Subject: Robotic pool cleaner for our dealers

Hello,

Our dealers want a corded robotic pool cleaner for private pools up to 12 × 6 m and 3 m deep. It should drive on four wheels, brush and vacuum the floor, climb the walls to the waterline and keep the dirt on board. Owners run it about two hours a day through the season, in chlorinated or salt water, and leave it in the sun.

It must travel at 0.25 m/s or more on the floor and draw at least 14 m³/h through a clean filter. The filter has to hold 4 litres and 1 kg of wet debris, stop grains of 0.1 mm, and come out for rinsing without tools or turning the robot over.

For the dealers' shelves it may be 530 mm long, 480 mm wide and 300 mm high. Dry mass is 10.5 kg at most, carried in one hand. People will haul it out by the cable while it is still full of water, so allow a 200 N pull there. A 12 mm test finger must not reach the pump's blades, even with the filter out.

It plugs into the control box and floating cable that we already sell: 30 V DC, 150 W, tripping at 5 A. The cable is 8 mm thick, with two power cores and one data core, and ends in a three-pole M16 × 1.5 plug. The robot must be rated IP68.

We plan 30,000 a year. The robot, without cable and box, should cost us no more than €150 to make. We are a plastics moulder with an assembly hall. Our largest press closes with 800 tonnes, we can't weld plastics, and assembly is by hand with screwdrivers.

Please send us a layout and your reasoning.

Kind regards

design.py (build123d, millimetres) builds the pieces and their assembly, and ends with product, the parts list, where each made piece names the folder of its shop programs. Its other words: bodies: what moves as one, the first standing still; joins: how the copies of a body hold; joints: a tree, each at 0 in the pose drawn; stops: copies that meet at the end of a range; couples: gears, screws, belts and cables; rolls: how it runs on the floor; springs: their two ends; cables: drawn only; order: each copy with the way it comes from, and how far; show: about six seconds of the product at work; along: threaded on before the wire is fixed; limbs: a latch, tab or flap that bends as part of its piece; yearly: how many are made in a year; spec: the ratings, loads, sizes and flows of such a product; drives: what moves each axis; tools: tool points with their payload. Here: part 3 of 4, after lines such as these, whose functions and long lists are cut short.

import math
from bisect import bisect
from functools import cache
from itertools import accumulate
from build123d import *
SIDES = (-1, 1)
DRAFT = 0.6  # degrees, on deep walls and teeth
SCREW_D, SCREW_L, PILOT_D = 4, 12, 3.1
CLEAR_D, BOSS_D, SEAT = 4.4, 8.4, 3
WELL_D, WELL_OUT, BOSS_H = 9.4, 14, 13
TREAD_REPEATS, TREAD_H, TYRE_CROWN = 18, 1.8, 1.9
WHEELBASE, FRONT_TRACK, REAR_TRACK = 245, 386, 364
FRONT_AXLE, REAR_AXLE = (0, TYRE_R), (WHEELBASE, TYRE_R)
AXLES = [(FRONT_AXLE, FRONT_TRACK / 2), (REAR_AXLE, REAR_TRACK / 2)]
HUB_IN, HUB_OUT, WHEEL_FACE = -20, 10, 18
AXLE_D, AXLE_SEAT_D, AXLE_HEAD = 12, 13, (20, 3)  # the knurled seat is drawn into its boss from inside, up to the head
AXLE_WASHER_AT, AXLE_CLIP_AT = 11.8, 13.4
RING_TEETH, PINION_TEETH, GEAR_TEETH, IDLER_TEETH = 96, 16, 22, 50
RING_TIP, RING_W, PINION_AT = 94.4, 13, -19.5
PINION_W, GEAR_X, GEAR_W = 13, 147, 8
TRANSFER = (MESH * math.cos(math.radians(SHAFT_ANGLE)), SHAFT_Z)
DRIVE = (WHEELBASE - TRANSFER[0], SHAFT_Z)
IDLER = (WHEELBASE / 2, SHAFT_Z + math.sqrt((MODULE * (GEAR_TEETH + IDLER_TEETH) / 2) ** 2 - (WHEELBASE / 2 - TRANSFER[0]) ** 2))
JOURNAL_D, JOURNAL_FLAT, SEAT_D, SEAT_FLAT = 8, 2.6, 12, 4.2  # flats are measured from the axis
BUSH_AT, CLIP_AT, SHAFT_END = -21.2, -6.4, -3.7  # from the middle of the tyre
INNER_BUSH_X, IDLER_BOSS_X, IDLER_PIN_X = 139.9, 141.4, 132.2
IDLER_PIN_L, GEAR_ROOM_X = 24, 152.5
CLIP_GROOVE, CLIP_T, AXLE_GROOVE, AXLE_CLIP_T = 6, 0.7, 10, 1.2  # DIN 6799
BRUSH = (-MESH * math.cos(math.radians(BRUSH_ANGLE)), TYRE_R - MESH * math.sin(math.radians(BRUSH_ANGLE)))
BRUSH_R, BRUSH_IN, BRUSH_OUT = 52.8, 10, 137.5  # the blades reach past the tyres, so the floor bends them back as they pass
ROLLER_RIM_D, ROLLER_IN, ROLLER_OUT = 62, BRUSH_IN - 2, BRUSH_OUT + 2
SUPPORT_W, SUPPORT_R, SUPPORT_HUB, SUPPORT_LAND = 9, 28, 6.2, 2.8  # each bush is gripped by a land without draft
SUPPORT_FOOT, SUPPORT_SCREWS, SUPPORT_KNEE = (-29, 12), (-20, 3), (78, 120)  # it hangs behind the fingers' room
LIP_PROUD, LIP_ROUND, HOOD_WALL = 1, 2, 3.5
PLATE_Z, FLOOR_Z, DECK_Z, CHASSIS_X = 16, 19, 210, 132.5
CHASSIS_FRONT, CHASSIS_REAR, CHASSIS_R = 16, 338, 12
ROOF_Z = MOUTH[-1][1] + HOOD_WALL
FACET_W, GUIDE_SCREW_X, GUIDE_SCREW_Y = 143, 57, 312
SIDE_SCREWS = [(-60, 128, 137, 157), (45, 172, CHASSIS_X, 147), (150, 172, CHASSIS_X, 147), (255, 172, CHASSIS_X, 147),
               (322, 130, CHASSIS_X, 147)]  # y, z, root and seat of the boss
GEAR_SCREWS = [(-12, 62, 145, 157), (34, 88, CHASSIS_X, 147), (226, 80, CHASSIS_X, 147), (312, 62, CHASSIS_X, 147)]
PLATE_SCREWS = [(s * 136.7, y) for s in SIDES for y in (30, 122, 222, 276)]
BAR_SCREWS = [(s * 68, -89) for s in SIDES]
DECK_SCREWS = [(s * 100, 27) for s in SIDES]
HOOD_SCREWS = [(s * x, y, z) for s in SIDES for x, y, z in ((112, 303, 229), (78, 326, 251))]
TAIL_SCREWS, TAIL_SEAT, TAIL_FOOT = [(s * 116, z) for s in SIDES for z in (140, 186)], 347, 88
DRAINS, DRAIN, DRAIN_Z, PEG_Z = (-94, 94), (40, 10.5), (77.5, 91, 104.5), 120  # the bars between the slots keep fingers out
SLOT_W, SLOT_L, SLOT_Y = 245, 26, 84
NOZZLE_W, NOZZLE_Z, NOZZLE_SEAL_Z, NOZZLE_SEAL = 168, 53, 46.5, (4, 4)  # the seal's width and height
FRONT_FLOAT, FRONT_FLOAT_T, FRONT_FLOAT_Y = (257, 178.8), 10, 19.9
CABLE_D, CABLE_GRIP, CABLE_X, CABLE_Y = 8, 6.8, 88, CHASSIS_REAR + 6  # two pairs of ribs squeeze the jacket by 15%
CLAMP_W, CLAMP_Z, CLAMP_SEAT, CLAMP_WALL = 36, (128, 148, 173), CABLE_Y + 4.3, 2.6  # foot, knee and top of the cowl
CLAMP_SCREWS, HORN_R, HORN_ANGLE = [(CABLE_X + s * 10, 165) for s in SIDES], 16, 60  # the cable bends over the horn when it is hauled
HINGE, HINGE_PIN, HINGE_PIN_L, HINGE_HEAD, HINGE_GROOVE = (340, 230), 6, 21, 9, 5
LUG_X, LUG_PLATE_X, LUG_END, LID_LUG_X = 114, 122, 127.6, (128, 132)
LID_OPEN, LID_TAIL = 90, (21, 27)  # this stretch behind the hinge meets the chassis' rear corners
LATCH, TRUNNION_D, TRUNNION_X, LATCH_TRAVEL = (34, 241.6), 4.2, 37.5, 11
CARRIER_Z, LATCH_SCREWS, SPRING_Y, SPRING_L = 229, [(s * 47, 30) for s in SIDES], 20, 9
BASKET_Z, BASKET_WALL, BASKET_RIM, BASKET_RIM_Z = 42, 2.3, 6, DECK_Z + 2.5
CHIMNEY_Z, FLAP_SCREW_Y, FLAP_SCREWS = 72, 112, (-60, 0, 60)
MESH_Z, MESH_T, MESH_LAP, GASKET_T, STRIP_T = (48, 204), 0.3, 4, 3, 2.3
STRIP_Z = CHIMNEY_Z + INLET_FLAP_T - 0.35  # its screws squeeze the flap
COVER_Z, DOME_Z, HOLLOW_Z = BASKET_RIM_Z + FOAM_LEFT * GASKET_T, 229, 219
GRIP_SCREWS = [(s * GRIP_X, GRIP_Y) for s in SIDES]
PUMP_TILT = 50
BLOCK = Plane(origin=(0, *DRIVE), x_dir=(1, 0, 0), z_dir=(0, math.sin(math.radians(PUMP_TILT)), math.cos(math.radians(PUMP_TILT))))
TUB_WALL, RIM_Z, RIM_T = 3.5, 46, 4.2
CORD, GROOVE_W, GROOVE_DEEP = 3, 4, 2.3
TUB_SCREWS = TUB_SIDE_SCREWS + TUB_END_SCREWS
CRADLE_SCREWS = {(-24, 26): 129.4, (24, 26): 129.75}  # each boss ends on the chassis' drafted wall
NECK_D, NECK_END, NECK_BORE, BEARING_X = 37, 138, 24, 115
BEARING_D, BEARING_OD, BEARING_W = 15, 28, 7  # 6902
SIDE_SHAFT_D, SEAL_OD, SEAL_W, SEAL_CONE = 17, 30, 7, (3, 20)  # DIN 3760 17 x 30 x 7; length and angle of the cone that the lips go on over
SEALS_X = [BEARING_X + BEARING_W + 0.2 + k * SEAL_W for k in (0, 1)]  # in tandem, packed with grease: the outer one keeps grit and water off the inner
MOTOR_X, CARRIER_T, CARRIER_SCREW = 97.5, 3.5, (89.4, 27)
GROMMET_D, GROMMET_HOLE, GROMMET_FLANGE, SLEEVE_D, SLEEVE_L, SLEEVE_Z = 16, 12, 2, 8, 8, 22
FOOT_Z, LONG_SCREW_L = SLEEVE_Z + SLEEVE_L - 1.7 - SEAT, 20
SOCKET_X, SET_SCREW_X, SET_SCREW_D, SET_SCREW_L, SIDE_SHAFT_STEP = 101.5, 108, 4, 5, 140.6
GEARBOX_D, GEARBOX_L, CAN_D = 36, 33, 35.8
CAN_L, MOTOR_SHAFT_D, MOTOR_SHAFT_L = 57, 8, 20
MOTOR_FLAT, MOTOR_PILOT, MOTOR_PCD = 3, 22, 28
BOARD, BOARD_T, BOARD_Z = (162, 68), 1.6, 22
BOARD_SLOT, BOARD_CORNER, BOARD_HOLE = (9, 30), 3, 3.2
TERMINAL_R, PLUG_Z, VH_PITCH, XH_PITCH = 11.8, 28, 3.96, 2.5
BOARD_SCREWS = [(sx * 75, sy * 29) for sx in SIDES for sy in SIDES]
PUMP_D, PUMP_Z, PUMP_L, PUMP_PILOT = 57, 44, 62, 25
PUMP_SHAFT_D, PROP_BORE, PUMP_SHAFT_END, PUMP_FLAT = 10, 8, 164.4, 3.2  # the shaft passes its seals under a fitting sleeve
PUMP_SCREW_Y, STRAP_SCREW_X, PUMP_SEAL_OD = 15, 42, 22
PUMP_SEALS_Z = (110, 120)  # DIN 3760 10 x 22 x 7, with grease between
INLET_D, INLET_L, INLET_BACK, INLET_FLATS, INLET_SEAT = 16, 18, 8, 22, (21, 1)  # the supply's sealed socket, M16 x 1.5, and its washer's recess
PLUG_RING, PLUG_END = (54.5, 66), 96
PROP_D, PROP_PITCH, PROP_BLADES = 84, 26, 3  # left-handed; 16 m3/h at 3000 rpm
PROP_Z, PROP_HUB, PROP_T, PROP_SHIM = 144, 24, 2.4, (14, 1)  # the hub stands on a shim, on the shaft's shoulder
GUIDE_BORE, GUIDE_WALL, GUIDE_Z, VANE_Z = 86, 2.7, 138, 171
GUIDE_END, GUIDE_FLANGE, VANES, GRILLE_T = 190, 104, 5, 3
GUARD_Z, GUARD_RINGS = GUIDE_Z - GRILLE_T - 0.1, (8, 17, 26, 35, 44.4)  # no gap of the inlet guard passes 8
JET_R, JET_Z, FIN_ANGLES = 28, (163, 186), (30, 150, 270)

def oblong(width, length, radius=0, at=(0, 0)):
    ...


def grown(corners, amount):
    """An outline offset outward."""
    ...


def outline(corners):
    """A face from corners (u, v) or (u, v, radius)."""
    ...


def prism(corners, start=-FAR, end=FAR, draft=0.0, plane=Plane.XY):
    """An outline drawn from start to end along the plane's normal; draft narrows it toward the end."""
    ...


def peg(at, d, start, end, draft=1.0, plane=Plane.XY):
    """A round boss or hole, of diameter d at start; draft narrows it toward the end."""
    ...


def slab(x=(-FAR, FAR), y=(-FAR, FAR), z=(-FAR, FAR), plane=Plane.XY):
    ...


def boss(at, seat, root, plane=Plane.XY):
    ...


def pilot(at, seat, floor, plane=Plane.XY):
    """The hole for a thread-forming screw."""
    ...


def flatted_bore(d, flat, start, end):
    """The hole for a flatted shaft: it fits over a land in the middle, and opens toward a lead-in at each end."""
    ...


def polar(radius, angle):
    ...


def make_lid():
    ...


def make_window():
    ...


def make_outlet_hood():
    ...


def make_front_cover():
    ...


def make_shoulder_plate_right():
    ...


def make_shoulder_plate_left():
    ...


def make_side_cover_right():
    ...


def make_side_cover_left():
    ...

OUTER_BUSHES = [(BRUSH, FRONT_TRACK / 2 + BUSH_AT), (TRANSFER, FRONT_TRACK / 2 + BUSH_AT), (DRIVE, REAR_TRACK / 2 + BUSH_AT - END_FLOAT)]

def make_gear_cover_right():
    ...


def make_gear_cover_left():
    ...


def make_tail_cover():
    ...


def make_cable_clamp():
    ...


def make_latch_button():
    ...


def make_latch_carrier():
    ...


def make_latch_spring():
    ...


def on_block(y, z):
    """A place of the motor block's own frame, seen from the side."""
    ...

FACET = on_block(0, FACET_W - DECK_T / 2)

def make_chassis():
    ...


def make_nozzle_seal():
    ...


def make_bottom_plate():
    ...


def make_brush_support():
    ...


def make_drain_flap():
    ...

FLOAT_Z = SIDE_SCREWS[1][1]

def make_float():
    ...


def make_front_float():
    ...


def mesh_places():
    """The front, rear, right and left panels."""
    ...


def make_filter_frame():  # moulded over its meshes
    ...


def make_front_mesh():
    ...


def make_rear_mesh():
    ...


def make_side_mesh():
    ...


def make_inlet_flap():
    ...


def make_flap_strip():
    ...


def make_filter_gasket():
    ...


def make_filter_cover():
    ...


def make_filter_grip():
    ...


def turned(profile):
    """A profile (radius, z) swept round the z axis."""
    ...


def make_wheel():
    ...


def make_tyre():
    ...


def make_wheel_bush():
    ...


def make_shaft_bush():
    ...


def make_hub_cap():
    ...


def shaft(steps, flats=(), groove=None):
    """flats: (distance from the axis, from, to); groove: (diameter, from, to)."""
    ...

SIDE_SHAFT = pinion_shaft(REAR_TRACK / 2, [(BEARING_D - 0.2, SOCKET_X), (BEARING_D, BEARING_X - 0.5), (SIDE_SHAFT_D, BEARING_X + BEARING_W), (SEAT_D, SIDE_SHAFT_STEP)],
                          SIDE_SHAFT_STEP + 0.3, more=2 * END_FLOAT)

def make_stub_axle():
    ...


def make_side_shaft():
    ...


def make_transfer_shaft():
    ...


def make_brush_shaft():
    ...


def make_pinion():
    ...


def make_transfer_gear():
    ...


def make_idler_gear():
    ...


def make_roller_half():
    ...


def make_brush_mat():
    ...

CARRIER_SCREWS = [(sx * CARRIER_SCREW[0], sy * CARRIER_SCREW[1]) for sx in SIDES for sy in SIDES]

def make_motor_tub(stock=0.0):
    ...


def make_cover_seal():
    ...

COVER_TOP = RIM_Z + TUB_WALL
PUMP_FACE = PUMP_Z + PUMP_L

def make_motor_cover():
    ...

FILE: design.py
def make_motor_carrier():
    """x points to the tub's opening, z along the side shaft."""
    x, y = CARRIER_SCREW
    top, r, fork = FOOT_Z + SEAT, GEARBOX_D / 2 + 1.5, GROMMET_HOLE / 2
    wide = y + fork + 3
    with BuildPart() as carrier:
        add(prism([(top + 0.4, -wide), (top + 0.4, wide), (top - 10, wide, 3), (top - 10, r, 1), (-r, r, r - 1), (-r, -r, r - 1), (top - 10, -r, 1),
                   (top - 10, -wide, 3)], MOTOR_X, MOTOR_X + CARRIER_T, 1))
        for s in SIDES:
            add(prism(oblong(SEAT + 0.15, 2 * (wide - y), at=(top - SEAT / 2, s * y)), MOTOR_X, x - fork, 0.52))
            add(prism([(s * y + u, z, r) for u, z, r in ((fork + 0.15, x - 9, 0), (fork, x + fork, fork - 0.1), (-fork, x + fork, fork - 0.1), (-fork - 0.15, x - 9, 0))],
                      plane=Plane.YZ), mode=Mode.SUBTRACT)
        add([peg((0, 0), MOTOR_PILOT + 0.15, MOTOR_X, MOTOR_X + CARRIER_T, -1),
             *(peg(polar(MOTOR_PCD / 2, a), 3.2, MOTOR_X, MOTOR_X + CARRIER_T, -1) for a in range(45, 360, 90))], mode=Mode.SUBTRACT)
    return carrier.part


def make_pump_strap():
    with BuildPart() as strap:
        with BuildSketch(Plane.XY.offset(PUMP_Z)):
            add(outline([(STRAP_SCREW_X + 19, 0, 6), (0, PUMP_SCREW_Y + 7, 14), (-STRAP_SCREW_X - 19, 0, 6), (0, -PUMP_SCREW_Y - 7, 14)]))
            Circle(7, mode=Mode.SUBTRACT)
            with GridLocations(2 * STRAP_SCREW_X, 0, 2, 1):
                Circle(CLEAR_D / 2, mode=Mode.SUBTRACT)
            with GridLocations(0, 2 * PUMP_SCREW_Y, 1, 2):
                Circle(1.6, mode=Mode.SUBTRACT)
        extrude(amount=-SEAT)
    return strap.part


PROP_TOP = PUMP_SHAFT_END + 0.1  # the screw nips the hub by this much, and then bears on the shaft
BLADE_STATIONS = [(9, 7), (18, 14), (27, 19), (36, 22), (43, 20)]  # radius, half chord


def blade(level=0.0):
    """One blade at constant pitch; with level, all between that height and its middle."""
    sections = []
    for radius, chord in BLADE_STATIONS:
        rate, middle = -PROP_PITCH / (2 * math.pi * radius), (PROP_Z + PROP_TOP) / 2
        if level:
            corners = [(-chord - 1, level), (chord + 1, level), (chord + 1, middle + (chord + 1) * rate), (-chord - 1, middle - (chord + 1) * rate)]
        else:
            corners = [(u * chord, middle + u * chord * rate + v * PROP_T / 2)
                       for u, v in ((-1, -0.4), (-0.5, -1), (0.4, -1), (1, -0.4), (1, 0.4), (0.4, 1), (-0.5, 1), (-1, 0.4))]
        sections.append(Plane.YZ.offset(radius) * outline(corners).outer_wire())
    return Solid.make_loft(sections)


def make_propeller():
    middle = (PROP_Z + PROP_TOP) / 2
    with BuildPart() as propeller:
        add([blade().rotate(Axis.Z, 360 * k / PROP_BLADES) for k in range(PROP_BLADES)])
        add(peg((0, 0), PROP_D, PROP_Z, PROP_TOP, 0), mode=Mode.INTERSECT)
        add([peg((0, 0), PROP_HUB, middle, end, 1) for end in (PROP_Z, PROP_TOP)])
        add(peg((0, 0), PROP_HUB - 4.6, PROP_Z, PROP_TOP - 3, 1) - peg((0, 0), PROP_BORE + 5.4, PROP_Z, PROP_TOP - 3, -DRAFT), mode=Mode.SUBTRACT)
        add(flatted_bore(PROP_BORE - 0.05, PUMP_FLAT, PROP_Z, PROP_TOP), mode=Mode.SUBTRACT)
    return propeller.part


GUIDE_EAR = BLOCK.to_local_coords(Vector(0, GUIDE_SCREW_Y, FACET[1]))
EAR_PLANE = Plane(GUIDE_EAR, (1, 0, 0), (0, *polar(1, PUMP_TILT)))  # square to the screws, which lie level


def ear_shadows(amount=0.0):
    return [prism(grown(oblong(18.5, 13, at=(s * (GUIDE_SCREW_X - 3.75), GUIDE_EAR.Y + 1)), amount)) for s in SIDES]


def duct():
    """The flow guide's bore: straight round the propeller, then drawn in to the nozzle."""
    r = GUIDE_BORE / 2
    return turned([(0, GUIDE_Z), (r + 1.4, GUIDE_Z), (r + 0.3, GUIDE_Z + 1.5), (r + 0.05, JET_Z[0], 8), (JET_R + 0.1, JET_Z[1], 4), (JET_R, GUIDE_END), (0, GUIDE_END)])


def make_flow_guide():
    r, hub = GUIDE_BORE / 2, PROP_HUB / 2
    out = r + GUIDE_WALL
    body = turned([(0, GUIDE_Z), (out - 0.1, GUIDE_Z), (out + 0.1, FACET_W + SEAT / 2), (out - 0.15, JET_Z[0] + 1, 10), (JET_R + GUIDE_WALL + 0.1, JET_Z[1] + 0.9, 2),
                   (JET_R + GUIDE_WALL, GUIDE_END), (0, GUIDE_END)])
    with BuildPart() as guide:
        with BuildSketch(Plane.XY.offset(FACET_W)):
            Circle(GUIDE_FLANGE / 2)
        extrude(amount=SEAT)
        add(ear_shadows(2), mode=Mode.SUBTRACT)
        add([shadow & slab(z=(0, SEAT), plane=EAR_PLANE) for shadow in ear_shadows()])
        add([prism(oblong(CLEAR_D, CLEAR_D + 1.2, 2, (s * GUIDE_SCREW_X, GUIDE_EAR.Y + 1))) for s in SIDES], mode=Mode.SUBTRACT)
        add(body)
        vane = prism(oblong(r - hub + 3, 2.4, at=((r + hub) / 2, 0)), GUIDE_END, VANE_Z, 1)
        add(duct() - peg((0, 0), 2 * hub, GUIDE_END, VANE_Z, 1) - [vane.rotate(Axis.Z, 90 + 360 * k / VANES) for k in range(VANES)], mode=Mode.SUBTRACT)
        add(peg((0, 0), 2 * hub - 5, VANE_Z, GUIDE_END - 2.5, 1) - boss((0, 0), GUIDE_END - BOSS_H, GUIDE_END), mode=Mode.SUBTRACT)
        add(pilot((0, 0), GUIDE_END, GUIDE_END - 10.5), mode=Mode.SUBTRACT)
    return guide.part


def make_grille():
    out = JET_R + GUIDE_WALL
    with BuildPart() as grille:
        with BuildSketch(Plane.XY.offset(GUIDE_END)):
            for outer, inner in ((out, JET_R), (21, 19), (PROP_HUB / 2, CLEAR_D / 2)):
                Circle(outer)
                Circle(inner, mode=Mode.SUBTRACT)
            with PolarLocations((out + PROP_HUB / 2) / 2 - 1, VANES, 90):
                Rectangle(out - PROP_HUB / 2, 2)
        extrude(amount=GRILLE_T)
    return grille.part


def make_inlet_guard():
    """It lies on the motor cover's fins, under the flow guide's mouth, and keeps fingers in the filter well from the blades."""
    inner, *_, last, outer = GUARD_RINGS
    with BuildPart() as guard:
        with BuildSketch(Plane.XY.offset(GUARD_Z)):
            for radius in GUARD_RINGS[::-1]:
                Circle(radius + 1)
                Circle(radius - 1, mode=Mode.SUBTRACT)
            with PolarLocations((inner + last) / 2, len(FIN_ANGLES), FIN_ANGLES[0]):
                Rectangle(last - inner, 2)
            with PolarLocations((inner + outer) / 2, len(FIN_ANGLES), FIN_ANGLES[0] + 60):
                Rectangle(outer - inner, 2)
            with PolarLocations((last + outer) / 2, len(FIN_ANGLES), FIN_ANGLES[0]):
                Rectangle(outer - last, 6.2)
                with Locations((0.8, 0)):
                    Rectangle(5.8, 2.2, mode=Mode.SUBTRACT)
        extrude(amount=GRILLE_T)
    return guard.part


def make_board():
    with BuildPart() as board:
        with BuildSketch():
            RectangleRounded(*BOARD, BOARD_CORNER)
            SlotOverall(BOARD_SLOT[1], BOARD_SLOT[0], rotation=90, mode=Mode.SUBTRACT)  # the traction motors' leads come up here
            with Locations(BOARD_SCREWS):
                Circle(BOARD_HOLE / 2, mode=Mode.SUBTRACT)
        extrude(amount=BOARD_T)
    return board.part


# ---------------------------------------------------------------- bought parts


def pan_screw(d, length, head, height, point):
    with BuildPart() as screw:
        with BuildSketch(Plane.XZ):
            add(outline([(0, -length), (d * 0.1 if point else d * 0.38, -length), (d / 2, (0.8 if point else 0.12) * d - length), (d / 2, 0),
                         (head / 2, 0), (head / 2, height, height * 0.55), (0, height)]))
        revolve(axis=Axis.Z)
        add([prism(oblong(*size), height, height * 0.35, 8) for size in ((head * 0.55, d * 0.22), (d * 0.22, head * 0.55))], mode=Mode.SUBTRACT)
    return screw.part


def make_screw():
    return pan_screw(SCREW_D, SCREW_L, 7.6, 3.3, True)


def make_carrier_screw():
    return pan_screw(SCREW_D, LONG_SCREW_L, 7.6, 3.3, True)


def make_board_screw():
    return pan_screw(2.9, 9.5, 5.5, 2.4, True)


def make_motor_screw():
    return pan_screw(3, 8, 5.6, 2.4, False)


def make_propeller_screw():
    return pan_screw(4, 10, 8, 3.1, False)


def ring(bore, outside, width):
    with BuildPart() as part:
        with BuildSketch():
            Circle(outside / 2)
            Circle(bore / 2, mode=Mode.SUBTRACT)
        extrude(amount=width)
    return part.part


def make_large_washer():
    return ring(4.3, 12, 1)


def make_propeller_shim():
    return ring(PROP_BORE + 0.1, *PROP_SHIM)


def make_carrier_sleeve():
    return ring(4.3, SLEEVE_D, SLEEVE_L)


def make_carrier_grommet():
    with BuildPart() as grommet:
        with Locations((0, 0, GROMMET_FLANGE / 2), (0, 0, -SEAT - GROMMET_FLANGE / 2)):
            Cylinder(GROMMET_D / 2, GROMMET_FLANGE)
        fillet(grommet.edges(), 0.4 * GROMMET_FLANGE)
        with Locations((0, 0, -SEAT / 2)):
            Cylinder(GROMMET_HOLE / 2, SEAT)
            Cylinder(SLEEVE_D / 2, SEAT + 2 * GROMMET_FLANGE, mode=Mode.SUBTRACT)
        fillet(grommet.edges().filter_by(GeomType.CIRCLE).filter_by(lambda e: abs(e.radius - SLEEVE_D / 2) < 0.01), 0.2 * GROMMET_FLANGE)
    return grommet.part


def make_wheel_washer():
    return ring(AXLE_D + 0.1, 18, 1.5)


def hex_nut(d, across, height):
    with BuildPart() as nut:
        with BuildSketch():
            RegularPolygon(across / 2, 6, major_radius=False)
            Circle(d / 2, mode=Mode.SUBTRACT)
        extrude(amount=height)
    return nut.part


def make_socket_washer():
    return ring(INLET_D, 20, INLET_SEAT[1] + 0.2)


def make_socket_nut():
    return hex_nut(INLET_D, 19, 4)


def make_socket():
    with BuildPart() as socket:
        add([peg((0, 0), INLET_D, 0, INLET_L, 0), Pos(0, 0, -3) * hex_nut(8, INLET_FLATS, 3), peg((0, 0), 15, 0, -INLET_BACK, 5)])
        add(peg((0, 0), 12.4, INLET_L - 11, INLET_L, 0), mode=Mode.SUBTRACT)
        add([peg(polar(3.3, a), 2, INLET_L - 11, INLET_L - 3, 0) for a in (0, 120, 240)])  # pins
        add(slab(x=(-6.4, -5.2), y=(-1, 1), z=(INLET_L - 11, INLET_L - 1)))  # key
    return socket.part


def make_plug():
    """In the socket's frame."""
    (start, end), tail, nose = (z - RIM_Z for z in PLUG_RING), PLUG_END - RIM_Z, INLET_L - 10.5
    with BuildPart() as plug:
        add(turned([(0, nose), (6.1, nose), (6.1, INLET_L), (INLET_D / 2, INLET_L), (INLET_D / 2, start), (10.5, start, 0.5), (10.5, end + 1, 1), (8, end + 1),
                    (7.5, end + 14), (5.5, tail, 0.8), (0, tail)]))
        add([*(peg(polar(3.3, a), 2, nose, INLET_L - 2, 0) for a in (0, 120, 240)), slab(x=(-6.4, -5.1), y=(-1.1, 1.1), z=(nose, INLET_L - 0.5))], mode=Mode.SUBTRACT)
    return plug.part


def e_clip(groove, outside, thickness):
    with BuildPart() as clip:
        add(ring(groove, outside, thickness))
        add(prism([(0, -groove * 0.35), (outside, -outside * 0.5), (outside, outside * 0.5), (0, groove * 0.35)]), mode=Mode.SUBTRACT)
    return clip.part


def make_shaft_clip():
    return e_clip(CLIP_GROOVE, 12, CLIP_T)


def make_hinge_clip():
    return e_clip(HINGE_GROOVE, 11, CLIP_T)


def make_axle_clip():
    return e_clip(AXLE_GROOVE, 20, AXLE_CLIP_T)


def make_set_screw():
    with BuildPart() as screw:
        add(turned([(0, -SET_SCREW_L), (1.55, -SET_SCREW_L), (SET_SCREW_D / 2, 0.5 - SET_SCREW_L), (SET_SCREW_D / 2, 0), (0, 0)]))
        with BuildSketch():
            RegularPolygon(1, 6, major_radius=False)
        extrude(amount=-2, mode=Mode.SUBTRACT)
    return screw.part


HINGE_CLIP_AT = LUG_X - 0.2 - CLIP_T - LID_LUG_X[1] - 0.1  # from under the pin's head


def make_hinge_pin():
    return shaft([(HINGE_PIN, -HINGE_PIN_L, 0), (HINGE_HEAD, 0, 2)], groove=(HINGE_GROOVE, HINGE_CLIP_AT - 0.05, HINGE_CLIP_AT + CLIP_T))


def make_idler_pin():
    return shaft([(JOURNAL_D, 0, IDLER_PIN_L)])


def make_bearing_inner():
    return ring(BEARING_D, 19.2, BEARING_W)


def make_bearing_outer():
    return ring(19.6, BEARING_OD, BEARING_W)


def lip_seal(d, outside):
    """The open side, with its spring, faces +z."""
    r, h, w = d / 2, (outside - d) / 2, SEAL_W
    case = [(0.93, 0), (1, 0.1), (1, 0.9), (0.93, 1), (0.76, 1), (0.72, 0.95), (0.72, 0.28)]
    lip = [(0.3, 0.28), (0.25, 0.42), (0.3, 0.56), (0.3, 0.76), (0.36, 0.8), (0.36, 0.88), (0.3, 0.95), (0.23, 0.95), (0, 0.72), (0.205, 0.28), (0.22, 0)]
    with BuildPart() as seal:
        with BuildSketch(Plane.XZ):
            add(outline([*((r + a * h, b * w) for a, b in case), *((r + a * w, b * w) for a, b in lip)]))
            with Locations((r + 0.34 * w, 0.66 * w)):
                Circle(0.07 * w)
        revolve(axis=Axis.Z)
    return seal.part


def make_side_seal():
    return lip_seal(SIDE_SHAFT_D, SEAL_OD)


def make_pump_seal():
    return lip_seal(PUMP_SHAFT_D, PUMP_SEAL_OD)


GEARBOX_HOLES = [polar(MOTOR_PCD / 2, a) for a in range(45, 360, 90)]


def make_gearbox():
    with BuildPart() as box:
        add(shaft([(GEARBOX_D, -GEARBOX_L, 0)]))
        add(peg((0, 0), MOTOR_PILOT, 0, 2.5, 0))
        add([peg((0, 0), MOTOR_SHAFT_D + 0.2, -7, 3, 0), *(peg(at, 3, -7, 0, 0) for at in GEARBOX_HOLES)], mode=Mode.SUBTRACT)
    return box.part


def make_traction_motor():
    end = -GEARBOX_L - CAN_L
    with BuildPart() as motor:
        add(turned([(0, end - 2), (5.7, end - 2), (5.7, end), (CAN_D / 2, end, 1), (CAN_D / 2, -GEARBOX_L), (0, -GEARBOX_L)]))
        add([prism(oblong(0.5, 3.2, at=(0, s * TERMINAL_R)), end - 6, end) for s in SIDES])
    return motor.part


def make_gearbox_shaft():
    return shaft([(MOTOR_SHAFT_D, -7, MOTOR_SHAFT_L)], [(MOTOR_FLAT, MOTOR_SHAFT_L - 15, MOTOR_SHAFT_L)])


def make_pump_motor():
    r = PUMP_D / 2
    with BuildPart() as motor:
        add(turned([(0, PUMP_Z), (r, PUMP_Z, 1), (r, PUMP_Z + 10), (r - 0.5, PUMP_Z + 10), (r - 0.5, PUMP_FACE - 10), (r, PUMP_FACE - 10),
                    (r, PUMP_FACE, 1), (PUMP_PILOT / 2, PUMP_FACE), (PUMP_PILOT / 2, PUMP_FACE + 2), (0, PUMP_FACE + 2)]))
        add([peg((0, 0), PUMP_SHAFT_D + 0.2, PUMP_FACE - 20, PUMP_FACE + 2, 0), *(peg((0, s * PUMP_SCREW_Y), 3, PUMP_Z, PUMP_Z + 7, 0) for s in SIDES)],
            mode=Mode.SUBTRACT)
    return motor.part


def make_pump_shaft():
    with BuildPart() as part:
        shoulder = PROP_Z - PROP_SHIM[1]
        add(shaft([(PUMP_SHAFT_D, PUMP_FACE - 20, shoulder), (PROP_BORE, shoulder, PUMP_SHAFT_END)], [(PUMP_FLAT, PROP_Z - 0.4, PUMP_SHAFT_END)]))
        add(peg((0, 0), 4, PUMP_SHAFT_END, PUMP_SHAFT_END - 12, 0), mode=Mode.SUBTRACT)  # M4
    return part.part


# ---------------------------------------------------------------- places


def aimed(at, way, across=None):
    """The place of a piece whose own z points that way."""
    return (Plane(at, across, way) if across else Plane(at, z_dir=way)).location


def on_axis(side, x, at, angle=0.0):
    """The place of a piece on an axis across the robot, its own z outward, turned by angle from the tail toward the top."""
    return aimed((side * x, *at), (side, 0, 0), (0, *polar(1, angle)))


def bearing_of(a, b):
    return math.degrees(math.atan2(b[1] - a[1], b[0] - a[0]))


def meshed(angle, a, teeth_a, b, teeth_b):
    """The angle of the gear at b when the one at a stands at angle."""
    return bearing_of(b, a) + (bearing_of(a, b) - angle) * teeth_a / teeth_b + 180 / teeth_b


def in_ring(angle, axle, pinion, ratio):
    """The angle of a wheel from that of its pinion, or with the inverse ratio the other way round."""
    return bearing_of(axle, pinion) + (angle - bearing_of(axle, pinion)) * ratio


RATIO = RING_TEETH / PINION_TEETH
DRIVE_TURN = 90 - PUMP_TILT  # the set screws face the tub's opening
MOTOR_TURNS = {-1: DRIVE_TURN, 1: DRIVE_TURN + 90}  # the two motors' terminals pass each other
IDLER_TURN = meshed(DRIVE_TURN, DRIVE, GEAR_TEETH, IDLER, IDLER_TEETH)
TRANSFER_TURN = meshed(IDLER_TURN, IDLER, IDLER_TEETH, TRANSFER, GEAR_TEETH) - 360 / GEAR_TEETH
WHEEL_TURNS = in_ring(TRANSFER_TURN, FRONT_AXLE, TRANSFER, 1 / RATIO), in_ring(DRIVE_TURN, REAR_AXLE, DRIVE, 1 / RATIO)
BRUSH_TURN = in_ring(WHEEL_TURNS[0], FRONT_AXLE, BRUSH, RATIO) + 10 * 360 / PINION_TEETH
TREAD_TURNS = {-1: (19, 9), 1: (9, 17)}


def wheel_turn(side, k):
    repeat = 360 / TREAD_REPEATS
    return min((WHEEL_TURNS[k] + 360 * n / RING_TEETH for n in range(RING_TEETH)), key=lambda a: round(abs((a - TREAD_TURNS[side][k] + repeat / 2) % repeat - repeat / 2), 2))


WHEELS = [(s, k, *AXLES[k]) for s in SIDES for k in (0, 1)]  # left front, left rear, right front, right rear
PINIONS = [(s, at, middle, turn) for s in SIDES for at, middle, turn in ((DRIVE, REAR_TRACK / 2, DRIVE_TURN), (TRANSFER, FRONT_TRACK / 2, TRANSFER_TURN),
                                                                       (BRUSH, FRONT_TRACK / 2, BRUSH_TURN))]
UP, DOWN, BACK, AHEAD, RIGHT, LEFT = (0, 0, 1), (0, 0, -1), (0, 1, 0), (0, -1, 0), (1, 0, 0), (-1, 0, 0)
IN_BLOCK = BLOCK.location
MESH_PLACES = mesh_places()

if __name__ == "__main__":
    screw, board_screw, motor_screw = make_screw(), make_board_screw(), make_motor_screw()
    wheel, tyre, wheel_bush, hub_cap, stub_axle = make_wheel(), make_tyre(), make_wheel_bush(), make_hub_cap(), make_stub_axle()
    wheel_washer, axle_clip, large_washer = make_wheel_washer(), make_axle_clip(), make_large_washer()
    carrier_grommet, carrier_sleeve, carrier_screw = make_carrier_grommet(), make_carrier_sleeve(), make_carrier_screw()
    pinion, transfer_gear, idler_gear, shaft_bush, shaft_clip = make_pinion(), make_transfer_gear(), make_idler_gear(), make_shaft_bush(), make_shaft_clip()
    side_shaft, transfer_shaft, brush_shaft, idler_pin = make_side_shaft(), make_transfer_shaft(), make_brush_shaft(), make_idler_pin()
    hinge_pin, hinge_clip = make_hinge_pin(), make_hinge_clip()
    roller_half, brush_mat, drain_flap, side_float, side_mesh = make_roller_half(), make_brush_mat(), make_drain_flap(), make_float(), make_side_mesh()
    gearbox, traction_motor, gearbox_shaft, motor_carrier, set_screw = make_gearbox(), make_traction_motor(), make_gearbox_shaft(), make_motor_carrier(), make_set_screw()
    bearing_inner, bearing_outer, side_seal, pump_seal = make_bearing_inner(), make_bearing_outer(), make_side_seal(), make_pump_seal()
    here = Location()

    assembly = Compound(children=[
        here * make_chassis(),  # Chassis-1
        here * make_bottom_plate(),  # Bottom plate-1
        here * make_brush_support(),  # Brush support-1
        here * make_front_cover(),  # Front cover-1
        here * make_shoulder_plate_left(),  # Left shoulder plate-1
        here * make_shoulder_plate_right(),  # Right shoulder plate-1
        here * make_side_cover_left(),  # Left side cover-1
        here * make_side_cover_right(),  # Right side cover-1
        here * make_gear_cover_left(),  # Left gear cover-1
        here * make_gear_cover_right(),  # Right gear cover-1
        here * make_tail_cover(),  # Tail cover-1
        here * make_outlet_hood(),  # Outlet hood-1
        *[on_axis(s, CHASSIS_X, (0, FLOAT_Z)) * side_float for s in SIDES],  # Float
        aimed((0, FRONT_FLOAT_Y, FLOOR_Z + FRONT_FLOAT[1] / 2), BACK, (-1, 0, 0)) * make_front_float(),  # Front float-1
        *[aimed((x, CHASSIS_REAR, PEG_Z), BACK, (-1, 0, 0)) * drain_flap for x in DRAINS],  # Drain flap
        *[aimed((x, y, PLATE_Z), DOWN) * screw for x, y in PLATE_SCREWS],  # Plate screw
        *[aimed((0, y, ROOF_Z), UP) * screw for y in SUPPORT_SCREWS],  # Support screw
        *[aimed((x, y, ROOF_Z - HOOD_WALL), DOWN) * screw for x, y in BAR_SCREWS],  # Handle screw
        *[aimed((x, y, DECK_Z + SEAT), UP) * screw for x, y in DECK_SCREWS],  # Deck screw
        *[aimed((x, y, z - SEAT), DOWN) * screw for x, y, z in HOOD_SCREWS],  # Hood screw
        *[aimed((x, TAIL_SEAT + SEAT, z), BACK) * screw for x, z in TAIL_SCREWS],  # Tail screw
        *[on_axis(s, seat + SEAT, (y, z)) * screw for s in SIDES for y, z, _, seat in SIDE_SCREWS + GEAR_SCREWS],  # Side screw
        here * make_cable_clamp(),  # Cable clamp-1

        *[aimed((x, CLAMP_SEAT + SEAT, z), BACK) * screw for x, z in CLAMP_SCREWS],  # Clamp screw
        Location((0, 0, NOZZLE_SEAL_Z)) * make_nozzle_seal(),  # Nozzle seal-1

        here * make_lid(),  # Lid-1
        here * make_window(),  # Window-1
        here * make_latch_button(),  # Latch button-1
        here * make_latch_carrier(),  # Latch carrier-1
        Location((0, SPRING_Y, CARRIER_Z)) * make_latch_spring(),  # Latch spring-1
        *[aimed((x, y, CARRIER_Z - SEAT), DOWN) * screw for x, y in LATCH_SCREWS],  # Latch screw
        *[on_axis(s, LID_LUG_X[1] + 0.1, HINGE) * hinge_pin for s in SIDES],  # Hinge pin
        *[on_axis(s, LID_LUG_X[1] + 0.1 + HINGE_CLIP_AT, HINGE, 150) * hinge_clip for s in SIDES],  # Hinge clip

        here * make_filter_frame(),  # Filter frame-1
        MESH_PLACES[0] * make_front_mesh(),  # Front mesh-1
        MESH_PLACES[1] * make_rear_mesh(),  # Rear mesh-1
        *[place * side_mesh for place in MESH_PLACES[2:]],  # Side mesh
        Location((0, FLAP_SCREW_Y, CHIMNEY_Z)) * make_inlet_flap(),  # Inlet flap-1
        Location((0, FLAP_SCREW_Y, STRIP_Z)) * make_flap_strip(),  # Flap strip-1
        *[aimed((x, FLAP_SCREW_Y, STRIP_Z + STRIP_T), UP) * screw for x in FLAP_SCREWS],  # Flap screw
        Location((0, 0, (BASKET_RIM_Z + COVER_Z - GASKET_T) / 2)) * make_filter_gasket(),  # Filter gasket-1
        here * make_filter_cover(),  # Filter cover-1
        here * make_filter_grip(),  # Filter grip-1
        *[aimed((x, y, DOME_Z + SEAT), UP) * screw for x, y in GRIP_SCREWS],  # Grip screw

        *[on_axis(s, x, at) * stub_axle for s, k, at, x in WHEELS],  # Stub axle
        *[on_axis(s, x, at, wheel_turn(s, k)) * wheel for s, k, at, x in WHEELS],  # Wheel
        *[on_axis(s, x, at, wheel_turn(s, k)) * tyre for s, k, at, x in WHEELS],  # Tyre
        *[aimed((s * (x + end), *at), (s * way, 0, 0)) * wheel_bush for s, k, at, x in WHEELS for end, way in ((HUB_IN, -1), (HUB_OUT, 1))],  # Wheel bush
        *[on_axis(s, x + AXLE_WASHER_AT, at) * wheel_washer for s, k, at, x in WHEELS],  # Wheel washer
        *[on_axis(s, x + AXLE_CLIP_AT, at, -90) * axle_clip for s, k, at, x in WHEELS],  # Axle clip
        *[on_axis(s, x, at, wheel_turn(s, k)) * hub_cap for s, k, at, x in WHEELS],  # Hub cap

        *[on_axis(s, 0, DRIVE, DRIVE_TURN) * side_shaft for s in SIDES],  # Side shaft
        *[on_axis(s, 0, TRANSFER, TRANSFER_TURN) * transfer_shaft for s in SIDES],  # Transfer shaft
        *[on_axis(s, 0, BRUSH, BRUSH_TURN) * brush_shaft for s in SIDES],  # Brush shaft
        *[on_axis(s, GEAR_X, at, turn) * transfer_gear for s in SIDES for at, turn in ((DRIVE, DRIVE_TURN), (TRANSFER, TRANSFER_TURN))],  # Transfer gear
        *[on_axis(s, GEAR_X, IDLER, IDLER_TURN) * idler_gear for s in SIDES],  # Idler gear
        *[on_axis(s, IDLER_PIN_X, IDLER) * idler_pin for s in SIDES],  # Idler pin
        *[on_axis(s, x + PINION_AT, at, turn) * pinion for s, at, x, turn in PINIONS],  # Pinion
        *[on_axis(s, x + CLIP_AT, at, turn) * shaft_clip for s, at, x, turn in PINIONS],  # Shaft clip
        *[on_axis(s, x, at) * shaft_bush for s in SIDES for at, x in (*OUTER_BUSHES, (TRANSFER, INNER_BUSH_X), (BRUSH, SUPPORT_HUB))],  # Shaft bush
        *[aimed((s * x, *BRUSH), (s * way, 0, 0), (0, *polar(1, BRUSH_TURN))) * roller_half for s in SIDES for x, way in ((ROLLER_IN, 1), (ROLLER_OUT, -1))],  # Roller half
        *[on_axis(s, BRUSH_IN, BRUSH, BRUSH_TURN) * brush_mat for s in SIDES],  # Brush mat

        IN_BLOCK * make_motor_tub(),  # Motor tub-1
        IN_BLOCK * make_motor_cover(),  # Motor cover-1
        IN_BLOCK * Location((0, 0, RIM_Z - GROOVE_DEEP / 2)) * make_cover_seal(),  # Cover seal-1
        *[IN_BLOCK * Location((x, y, COVER_TOP)) * screw for x, y in TUB_SCREWS],  # Tub screw
        *[on_axis(s, CHASSIS_X, on_block(*at)) * screw for s in SIDES for at in CRADLE_SCREWS],  # Cradle screw
        *[on_axis(s, MOTOR_X, DRIVE, MOTOR_TURNS[s]) * gearbox for s in SIDES],  # Gearbox
        *[on_axis(s, MOTOR_X, DRIVE, MOTOR_TURNS[s]) * traction_motor for s in SIDES],  # Traction motor
        *[on_axis(s, MOTOR_X, DRIVE, DRIVE_TURN) * gearbox_shaft for s in SIDES],  # Gearbox shaft
        *[on_axis(s, 0, DRIVE, DRIVE_TURN) * motor_carrier for s in SIDES],  # Motor carrier
        *[on_axis(s, MOTOR_X + CARRIER_T, DRIVE, DRIVE_TURN) * Location(at) * motor_screw for s in SIDES for at in GEARBOX_HOLES],  # Gearbox screw
        *[IN_BLOCK * Location((x, y, FOOT_Z + SEAT)) * carrier_grommet for x, y in CARRIER_SCREWS],  # Carrier grommet
        *[IN_BLOCK * Location((x, y, SLEEVE_Z)) * carrier_sleeve for x, y in CARRIER_SCREWS],  # Carrier sleeve
        *[IN_BLOCK * Location((x, y, SLEEVE_Z + SLEEVE_L)) * large_washer for x, y in CARRIER_SCREWS],  # Carrier washer
        *[IN_BLOCK * Location((x, y, SLEEVE_Z + SLEEVE_L + 1)) * carrier_screw for x, y in CARRIER_SCREWS],  # Carrier screw
        *[IN_BLOCK * Location((s * SET_SCREW_X, 0, MOTOR_FLAT + SET_SCREW_L)) * set_screw for s in SIDES],  # Set screw
        *[on_axis(s, BEARING_X, DRIVE) * bearing_inner for s in SIDES],  # Bearing inner ring
        *[on_axis(s, BEARING_X, DRIVE) * bearing_outer for s in SIDES],  # Bearing outer ring
        *[on_axis(s, x, DRIVE) * side_seal for s in SIDES for x in SEALS_X],  # Side seal
        IN_BLOCK * Location((0, 0, BOARD_Z)) * make_board(),  # Board-1
        *[IN_BLOCK * Location((x, y, BOARD_Z + BOARD_T)) * board_screw for x, y in BOARD_SCREWS],  # Board screw
        IN_BLOCK * Location((CABLE_X, 0, RIM_Z)) * make_socket(),  # Cable socket-1
        IN_BLOCK * Location((CABLE_X, 0, RIM_Z - 0.1)) * make_socket_washer(),  # Socket washer-1
        IN_BLOCK * Location((CABLE_X, 0, COVER_TOP)) * make_socket_nut(),  # Socket nut-1
        IN_BLOCK * Location((CABLE_X, 0, RIM_Z)) * make_plug(),  # Cable plug-1

        IN_BLOCK * make_pump_motor(),  # Pump motor-1
        IN_BLOCK * make_pump_shaft(),  # Pump shaft-1
        IN_BLOCK * make_pump_strap(),  # Pump strap-1
        *[IN_BLOCK * aimed((0, s * PUMP_SCREW_Y, PUMP_Z - SEAT), DOWN) * motor_screw for s in SIDES],  # Pump screw
        *[IN_BLOCK * aimed((s * STRAP_SCREW_X, 0, PUMP_Z - SEAT), DOWN) * screw for s in SIDES],  # Strap screw
        *[IN_BLOCK * Location((0, 0, z)) * pump_seal for z in PUMP_SEALS_Z],  # Pump seal
        IN_BLOCK * make_inlet_guard(),  # Inlet guard-1
        IN_BLOCK * Location((0, 0, PROP_Z - PROP_SHIM[1])) * make_propeller_shim(),  # Propeller shim-1
        IN_BLOCK * make_propeller(),  # Propeller-1
        IN_BLOCK * Location((0, 0, PROP_TOP)) * large_washer,  # Propeller washer-1
        IN_BLOCK * Location((0, 0, PROP_TOP + 1)) * make_propeller_screw(),  # Propeller screw-1
        IN_BLOCK * make_flow_guide(),  # Flow guide-1
        *[aimed((s * GUIDE_SCREW_X, GUIDE_SCREW_Y + SEAT, FACET[1]), BACK) * screw for s in SIDES],  # Guide screw
        IN_BLOCK * make_grille(),  # Grille-1
        IN_BLOCK * Location((0, 0, GUIDE_END + GRILLE_T)) * screw,  # Grille screw-1
    ])


# ---------------------------------------------------------------- product

NAVY, BLACK, GREY = "#1f2f52 plastic", "#161616 plastic", "#4a4d52 plastic"
STAINLESS = {"material": "stainless steel 316", "finish": "stainless steel"}
MADE = [
    ("ASA", NAVY, ["Chassis", "Brush support", "Front cover", "Left shoulder plate", "Right shoulder plate", "Left side cover", "Right side cover",
                   "Left gear cover", "Right gear cover",
                   "Tail cover", "Outlet hood", "Lid"]),
    ("PC", "#55534f clear plastic", ["Window"]),
    ("ABS", "#b4b4b0 paint", ["Latch button"]),
    ("PP", BLACK, ["Bottom plate", "Wheel", "Hub cap", "Roller half", "Flow guide", "Grille", "Inlet guard"]),
    ("PP", GREY, ["Filter frame", "Filter cover", "Filter grip", "Flap strip"]),
    ("PP-GF30", BLACK, ["Motor tub", "Motor cover", "Motor carrier", "Pump strap", "Propeller", "Cable clamp"]),
    ("acetal (POM)", BLACK, ["Pinion"]),
    ("acetal (POM)", "white plastic", ["Latch carrier", "Wheel bush", "Shaft bush", "Transfer gear", "Idler gear"]),
    ("rubber EPDM", "black rubber", ["Tyre", "Drain flap", "Inlet flap"]),
    ("rubber EPDM", "#b0b0b2 rubber", ["Brush mat"]),
    ("foam", "white foam", ["Float", "Front float"]),
    ("foam", "black foam", ["Filter gasket", "Nozzle seal"]),
    ("fabric", "white fabric", ["Front mesh", "Rear mesh", "Side mesh"]),
    ("stainless steel 316", "stainless steel", ["Stub axle", "Side shaft", "Transfer shaft", "Brush shaft", "Latch spring"]),
    ("FR4", "green", ["Board"]),
]
SCREW_NAMES = ["Plate", "Support", "Handle", "Deck", "Hood", "Tail", "Side", "Clamp", "Latch", "Flap", "Grip", "Tub", "Cradle", "Strap", "Guide", "Grille"]
GEAR_MOTOR = "planetary gear motor 36 mm, 24 V, 200 rpm, 0.9 N m"
PUMP_MOTOR = "brushless motor 57 mm with Hall sensors, 30 V, 3.2 A, 3000 rpm, 0.25 N m, 80 W"
MOTOR_TORQUE, MOTOR_PEAK, MOTOR_RPM, MESH_YIELD, PUMP_TORQUE, PUMP_RPM = 0.9, 1.4, 170, 0.9, 0.25, 3000  # under load; the peak is the driver's limit


def thread(male, d, pitch, start, end):
    return {"male": male, "d": d, "pitch": pitch, "from": list(start), "to": list(end)}


def copies(name, *numbers):
    return [f"{name}-{n}" for n in numbers]


def first(name, count):
    return copies(name, *range(1, count + 1))


def put(what, way=None, travel=20):
    return {"put": [what] if isinstance(what, str) else what, **({"from": list(way), "travel": travel} if way else {})}


def hinge(name, at, axis=RIGHT, on="chassis", **more):
    return {"name": name, "type": "hinge", "on": on, "moves": name, "at": list(at), "axis": list(axis), **more}


def geared(follows, drive, ratio, *between):
    return {"follows": follows, "drive": drive, "ratio": ratio, "between": list(between)}


def lead(d, colour, *points):
    """A wire in the motor block, from places and directions in the block's frame."""
    turned_to = lambda way: BLOCK.from_local_coords(Vector(way).normalized()) - BLOCK.origin
    return {"d": d, "finish": f"{colour} plastic", "through": [["chassis", list(BLOCK.from_local_coords(at)), list(turned_to(way))] for at, way in points]}


pieces = {name: {"folder": name.lower().replace(" ", "_"), "material": material, "finish": finish} for material, finish, names in MADE for name in names}
pieces["Side shaft"]["threads"] = [thread(False, SET_SCREW_D, 0.7, (SIDE_SHAFT[0][0][0] / 2, 0, SET_SCREW_X), (MOTOR_SHAFT_D / 2, 0, SET_SCREW_X))]
pieces |= {f"{name} screw": {"bought": f"TAPPING {SCREW_D}x{SCREW_L}", **STAINLESS} for name in SCREW_NAMES}
pieces |= {name: {"bought": size, **STAINLESS} for name, size in {
    "Board screw": "TAPPING 2.9x9.5", "Gearbox screw": "ISO7045 M3x8", "Pump screw": "ISO7045 M3x8", "Propeller screw": "ISO7045 M4x10",
    "Set screw": f"ISO4026 M{SET_SCREW_D}x{SET_SCREW_L}", "Hinge clip": f"DIN6799 {HINGE_GROOVE}",
    "Wheel washer": "shim ring DIN 988 12 x 18 x 1.5", "Propeller washer": "large washer ISO 7093 M4", "Propeller shim": "shim ring DIN 988 8 x 14 x 1",
    "Carrier washer": "large washer ISO 7093 M4", "Carrier screw": f"TAPPING {SCREW_D}x{LONG_SCREW_L}",
    "Shaft clip": f"DIN6799 {CLIP_GROOVE}", "Axle clip": f"DIN6799 {AXLE_GROOVE}", "Idler pin": f"ISO2338 {JOURNAL_D}x{IDLER_PIN_L}",
    "Bearing inner ring": "BEARING 6902", "Bearing outer ring": "BEARING 6902"}.items()}
pieces |= {
    "Hinge pin": {"bought": f"headed pin {HINGE_PIN} x {HINGE_PIN_L} with a groove for an E-clip, stainless", **STAINLESS, "grams": 5.6},
    "Side seal": {"bought": "rotary shaft seal 17 x 30 x 7, type A, nbr, stainless spring", "material": "rubber NBR", "finish": "black rubber", "grams": 7},
    "Pump seal": {"bought": "rotary shaft seal 10 x 22 x 7, type A, nbr, stainless spring", "material": "rubber NBR", "finish": "black rubber", "grams": 5},
    "Cover seal": {"bought": "O-ring 190 x 3, nitrile", "material": "rubber NBR", "finish": "black rubber", "grams": 5.5},
    "Carrier grommet": {"bought": "rubber grommet for a 12 mm hole, 12 x 8, 3 mm panel", "material": "rubber", "finish": "black rubber", "grams": 1.03},
    "Carrier sleeve": {"bought": "round spacer M4 x 8, bore 4.3, outside 8, nylon", "material": "PA6", "finish": "white plastic", "grams": 0.3},
    "Cable socket": {"bought": "power inlet socket M16, rear mount with potted leads, 3 poles, 30 V DC, 10 A, IP68", "material": "PA6", "finish": BLACK, "grams": 10,
                     "threads": [thread(True, INLET_D, 1.5, (0, 0, 0), (0, 0, INLET_L))]},
    "Socket washer": {"bought": "sealing washer M16, 16 x 20 x 1.2, nbr", "material": "rubber NBR", "finish": "black rubber", "grams": 0.2},
    "Socket nut": {"bought": "panel nut M16 x 1.5", "material": "PA6", "finish": BLACK, "grams": 1,
                   "threads": [thread(False, INLET_D, 1.5, (0, 0, 0), (0, 0, 4))]},
    "Cable plug": {"bought": "moulded plug M16 of the floating cable, 3 poles, 30 V DC, 10 A, IP68", "material": "PA6", "finish": BLACK, "grams": 14,
                   "threads": [thread(False, INLET_D, 1.5, (0, 0, PLUG_RING[0] - RIM_Z), (0, 0, INLET_L))]},
    "Gearbox": {"bought": GEAR_MOTOR, "material": "steel and zinc", "finish": "steel", "grams": 152,
                "threads": [thread(False, 3, 0.5, (*at, 0), (*at, -7)) for at in GEARBOX_HOLES]},
    "Traction motor": {"bought": GEAR_MOTOR, "material": "zinc steel", "finish": "grey zinc steel", "grams": 215},
    "Gearbox shaft": {"bought": GEAR_MOTOR, "material": "steel C45", "finish": "steel", "grams": 11},
    "Pump motor": {"bought": PUMP_MOTOR, "material": "steel and aluminium", "finish": "blackened steel", "grams": 620,
                   "threads": [thread(False, 3, 0.5, (0, s * PUMP_SCREW_Y, PUMP_Z), (0, s * PUMP_SCREW_Y, PUMP_Z + 7)) for s in SIDES]},
    "Pump shaft": {"bought": PUMP_MOTOR, **STAINLESS, "grams": 30, "threads": [thread(False, 4, 0.7, (0, 0, PUMP_SHAFT_END), (0, 0, PUMP_SHAFT_END - 12))]},
}

PUMP_WAY = tuple(BLOCK.z_dir)
LID_COPIES = ["Lid-1", "Window-1", "Latch carrier-1", *first("Latch screw", 2)]
MESHES = ["Front mesh-1", "Rear mesh-1", *first("Side mesh", 2)]
bodies = {
    "chassis": ["Chassis-1"],
    "propeller": ["Pump shaft-1", "Propeller shim-1", "Propeller-1", "Propeller washer-1", "Propeller screw-1"],
    "lid": [*LID_COPIES, "Latch spring-1"],
    "latch": ["Latch button-1"],
    "filter": ["Filter frame-1", *MESHES, "Inlet flap-1", "Flap strip-1", *first("Flap screw", 3), "Filter gasket-1", "Filter cover-1",
               "Filter grip-1", *first("Grip screw", 2)],
}
joints = [
    hinge("propeller", BLOCK.from_local_coords((0, 0, PROP_Z)), PUMP_WAY),
    hinge("lid", (0, *HINGE), LEFT, range=[0, LID_OPEN], after={"latch": LATCH_TRAVEL}, holds_by="hand"),  # open, it leans on its stop
    hinge("latch", (0, *LATCH), on="lid", range=[0, LATCH_TRAVEL]),
    {"name": "filter", "type": "slide", "on": "chassis", "moves": "filter", "at": [0, SLOT_Y, DECK_Z], "axis": list(UP), "range": [0, 200],
     "after": {"lid": LID_OPEN}, "comes_out": True, "holds_by": "hand"},  # its weight and the suction seat it, the shut lid keeps it in
]
# No press fit holds alone: a bush's flange lies under a pinion, gear, roller, washer or boss, the idler pin ends in the gear cover,
#   an axle has its knurl and head, a tyre its lugs, the seals shut in each bearing, and the water presses them on their shoulders.
joins = [
    ["Window-1", "Lid-1", "glue"], ["Left shoulder plate-1", "Front cover-1", "glue"], ["Right shoulder plate-1", "Front cover-1", "glue"],
    *(["Filter frame-1", mesh, "overmould"] for mesh in MESHES), ["Filter gasket-1", "Filter cover-1", "press"], ["Filter cover-1", "Filter frame-1", "snap"],
    ["Nozzle seal-1", "Bottom plate-1", "press"],
    *([copy, "Chassis-1", "press"] for copy in first("Drain flap", len(DRAINS)) + first("Float", 2) + first("Idler pin", 2) + first("Stub axle", 4)),
    *([copy, "Motor tub-1", "press"] for copy in first("Bearing outer ring", 2) + first("Side seal", 4)),
    *([copy, "Motor cover-1", "press"] for copy in first("Pump seal", 2)),
]
couples, wheels = [], []
drives = [{"joint": "propeller", "by": ["Pump motor-1", "Pump shaft-1"], "rated": PUMP_TORQUE, "peak": 0.45, "speed": 6 * PUMP_RPM, "brake": False}]
block_steps, inner_steps, outer_steps = [put("Motor tub-1")], [], []

for i, (s, hand) in enumerate(zip(SIDES, ("left", "right"))):
    n, out, inward = i + 1, (s, 0, 0), (-s, 0, 0)
    of = lambda name, count=1: copies(name, *range(i * count + 1, n * count + 1))  # this side's copies
    pinions, clips, gears, bushes, halves = of("Pinion", 3), of("Shaft clip", 3), of("Transfer gear", 2), of("Shaft bush", 5), of("Roller half", 2)
    gear_cover, side_cover = (f"{hand.title()} {kind} cover-1" for kind in ("gear", "side"))
    motor, idler, transfer, brush, front, rear = (f"{hand} {part}" for part in ("motor", "idler", "transfer", "brush", "front wheel", "rear wheel"))

    bodies |= {motor: [*of("Gearbox shaft"), *of("Side shaft"), *of("Set screw"), *of("Bearing inner ring"), gears[0], pinions[0], clips[0]],
               idler: of("Idler gear"),
               transfer: [*of("Transfer shaft"), gears[1], pinions[1], clips[1]], brush: [*of("Brush shaft"), *halves, *of("Brush mat"), pinions[2], clips[2]]}
    joints += [hinge(name, (s * GEAR_X, *at)) for name, at in ((motor, DRIVE), (idler, IDLER), (transfer, TRANSFER), (brush, BRUSH))]
    joins += [[bush, seat, "press"] for bush, seat in zip(bushes, [gear_cover] * 3 + ["Chassis-1", "Brush support-1"])]
    joins += [[f"Brush mat-{n}", half, "press"] for half in halves] + [[f"Bearing inner ring-{n}", f"Side shaft-{n}", "press"]]
    couples += [
        geared(motor, rear, RATIO, pinions[0], f"Wheel-{2 * n}"),
        geared(idler, motor, -GEAR_TEETH / IDLER_TEETH, f"Idler gear-{n}", gears[0]),
        geared(transfer, idler, -IDLER_TEETH / GEAR_TEETH, gears[1], f"Idler gear-{n}"),
        geared(front, transfer, 1 / RATIO, f"Wheel-{2 * n - 1}", pinions[1]),
        geared(brush, front, RATIO, pinions[2], f"Wheel-{2 * n - 1}"),
    ]
    drives.append({"joint": rear, "by": [f"Gearbox-{n}", f"Gearbox shaft-{n}"], "rated": round(MOTOR_TORQUE * RATIO * MESH_YIELD, 1),
                   "peak": round(MOTOR_PEAK * RATIO * MESH_YIELD, 1),
                   "speed": 6 * MOTOR_RPM / RATIO, "brake": False})

    block_steps += [
        {"group": f"{hand} gear motor", "steps": [put(of("Gearbox") + of("Traction motor") + of("Gearbox shaft")), put(of("Motor carrier"), out, 35),
                put(of("Gearbox screw", 4), out, 12), put(of("Carrier grommet", 2), inward)]},
        {"put": [f"@{hand} gear motor"], "path": [list(BLOCK.z_dir * 5.8), [-s * 5.5, 0, 0], list(BLOCK.z_dir * 80)]},
        {"group": f"{hand} output", "steps": [put(of("Side shaft")), put(of("Bearing outer ring") + of("Bearing inner ring"), inward, 25)]},
        put(f"@{hand} output", out, 40), put(of("Set screw"), PUMP_WAY, 50),
        *(put(of(f"Carrier {part}", 2), PUMP_WAY, 40) for part in ("sleeve", "washer", "screw")), *(put(seal, out, 60) for seal in of("Side seal", 2)),
    ]
    inner_steps += [put(of("Stub axle", 2), inward, 75), put(of("Idler pin") + [bushes[3]], out, 15)]
    outer_steps += [
        {"group": f"{hand} roller", "steps": [put(of("Brush mat")), put(halves[0], inward, 70), put(halves[1], out, 70)]},
        put(f"@{hand} roller", (0, -1, -1), 120), put(of("Brush shaft"), out, 180),
        put(of("Transfer shaft"), out), put(gears, out, 55), put(of("Idler gear"), out, 25), put(of("Float"), out, 30),
        put(gear_cover, out, 80), put(side_cover, out, 90), put(of("Side screw", len(SIDE_SCREWS + GEAR_SCREWS)), out, 40),
        put(bushes[:3], out, 30), put(pinions, out),  # the cover passes the shafts with its seats still empty
        *(put(clip, (0, *polar(1, turn + 180)), 14) for clip, turn in zip(clips, (DRIVE_TURN, TRANSFER_TURN, BRUSH_TURN))),
    ]
    for k, name in enumerate((front, rear)):
        w, (at, x) = 2 * i + k + 1, AXLES[k]
        inner_bush, outer_bush = copies("Wheel bush", 2 * w - 1, 2 * w)
        bodies[name] = [f"Wheel-{w}", f"Tyre-{w}", inner_bush, outer_bush, f"Hub cap-{w}"]
        joints.append(hinge(name, (s * x, *at)))
        joins += [[copy, f"Wheel-{w}", "press"] for copy in bodies[name][1:-1]] + [[f"Hub cap-{w}", f"Wheel-{w}", "snap"]]
        wheels.append([name, f"Tyre-{w}"])
        outer_steps += [
            {"group": name, "steps": [put(f"Wheel-{w}"), put(inner_bush, inward), put(outer_bush, out, 30), put(f"Tyre-{w}", out, 50)]},
            put(f"@{name}", out, 50), put(f"Wheel washer-{w}", out), {"put": [f"Axle clip-{w}"], "path": [[0, 0, 11], [s * 20, 0, 0]]},
            put(f"Hub cap-{w}", out),
        ]

INTO_PUMP = tuple(-BLOCK.z_dir)
block_steps += [
    put("Board-1", PUMP_WAY, 40), put(first("Board screw", 4), PUMP_WAY, 40), put("Cover seal-1", PUMP_WAY, 10),
    {"group": "pump", "steps": [
        put("Motor cover-1"), put("Pump seal-1", INTO_PUMP, 90), put("Pump seal-2", PUMP_WAY, 15),
        put("Socket washer-1", INTO_PUMP, 15), put("Cable socket-1", INTO_PUMP, 30), put("Socket nut-1", PUMP_WAY, 30),
        put(["Pump motor-1", "Pump shaft-1"], INTO_PUMP, 130), put("Pump strap-1", INTO_PUMP, 10),
        put(first("Pump screw", 2) + first("Strap screw", 2), INTO_PUMP, 15)]},
    put("@pump", PUMP_WAY, 30), put(first("Tub screw", len(TUB_SCREWS)), PUMP_WAY),
    put("Cable plug-1", PUMP_WAY, 15),  # it comes through the chassis' port, and the cable is drawn back as the block goes in
]
# Set, gearbox, pump and propeller screws go in with thread-locker; heat paste fills the gap between the pump motor and its wetted tower. Neither is drawn
order = [
    put("Chassis-1"), put("Outlet hood-1", UP, 50), put(first("Hood screw", 4), DOWN, 55), *inner_steps,
    put(first("Drain flap", len(DRAINS)), BACK, 10),
    {"group": "motor block", "steps": block_steps}, put("@motor block", DOWN, 160), put(copies("Cradle screw", 1, 2), LEFT), put(copies("Cradle screw", 3, 4), RIGHT),
    put("Cable clamp-1", BACK, 30), put(first("Clamp screw", 2), BACK), put("Front float-1", DOWN, 190),
    {"group": "floor", "steps": [put("Bottom plate-1"), put("Nozzle seal-1", UP, 10)]},
    put("@floor", DOWN, 60), put(first("Plate screw", len(PLATE_SCREWS)), DOWN),
    {"group": "support", "steps": [put("Brush support-1"), put("Shaft bush-5", LEFT, 10), put("Shaft bush-10", RIGHT, 10)]},
    put("@support", DOWN, 150), put(first("Support screw", 2), UP),
    {"group": "nose", "steps": [put("Front cover-1"), put(["Left shoulder plate-1", "Right shoulder plate-1"], UP, 10)]},
    put("@nose", UP, 80), put(first("Handle screw", 2), DOWN), put(first("Deck screw", 2), UP), *outer_steps,
    put("Inlet guard-1", PUMP_WAY, 60), put("Propeller shim-1", PUMP_WAY, 30),
    put("Propeller-1", PUMP_WAY, 60), put("Propeller washer-1", PUMP_WAY), put("Propeller screw-1", PUMP_WAY),
    put("Flow guide-1", PUMP_WAY, 60), put(first("Guide screw", 2), BACK, 45), put("Grille-1", PUMP_WAY), put("Grille screw-1", PUMP_WAY),
    {"group": "basket", "steps": [
        put(MESHES), put("Filter frame-1", DOWN, 170),  # it is moulded over them
        put("Inlet flap-1", UP, 150), put("Flap strip-1", UP, 150), put(first("Flap screw", 3), UP, 150),
        {"group": "filter top", "steps": [put("Filter cover-1"), put("Filter gasket-1", DOWN), put("Filter grip-1", UP), put(first("Grip screw", 2), UP, 40)]},
        put("@filter top", UP, 25)]},
    put("@basket", UP, 200),
    {"group": "top", "steps": [
        put("Lid-1"), put("Window-1", UP),
        {"group": "catch", "steps": [put("Latch carrier-1"), put("Latch spring-1", UP, 10), put("Latch button-1", UP, 40)]},
        put("@catch", DOWN, 50), put(first("Latch screw", 2), DOWN)]},
    {"put": ["@top"], "path": [[0, 2.1, 0], [0, 0, 80]]}, put("Hinge pin-1", LEFT, 30), put("Hinge pin-2", RIGHT, 30),
    put(first("Hinge clip", 2), (0, *polar(1, -30)), 35), put("Tail cover-1", BACK, 50), put(first("Tail screw", len(TAIL_SCREWS)), BACK, 30),
]

# The floating cable's swivel and the control box stand outside the robot; the start and stop button on the box cuts the 30 V.
# Rails: 30 V, 5 A by the cable's 1.5 mm2 cores to the socket on the block, and by 1.25 mm2 leads to J1; 12 V, 0.5 A from a step-down converter for the
#   gate drivers; 5 V, 0.1 A from it for the Hall sensors; 3.3 V, 0.1 A for the controller and the accelerometer and gyroscope.
# The third core carries data with a swing of 30 V, read at 14 V, so the return core's drop of 1 V doesn't count.
# Pump motor, 3.2 A: three MOSFET half bridges with a shunt, 0.75 mm2 leads to J2; its Hall sensors by a five-core lead to J3.
# Traction motors, 1 A each, pulsed to 24 V, so 0.8 A from the rail: a DRV8870 each with a shunt, 0.35 mm2 leads to J4 and J5. No brakes, encoders or fans.
# That is 4.9 A with the logic. The peaks, 6 A and 1.5 A, flow in windings at low speed and short pulses: the controller reads the three shunts, starts
#   the pump first, and slows it while the wheels strain, so that the rail stays under 5 A.
# The box trips at 5 A and when the data stop, as from a wet board; the 6.3 A fuse on the board opens only on a supply that doesn't trip.
# Each lead ends in a keyed JST plug: VH for the supply and the phases, XH for the others.
PLUG_DEEP, CABLE_BEND = 6.5, 3 * CABLE_D
swing, horn = polar(CABLE_BEND, -PUMP_TILT), polar(CABLE_BEND, 140)
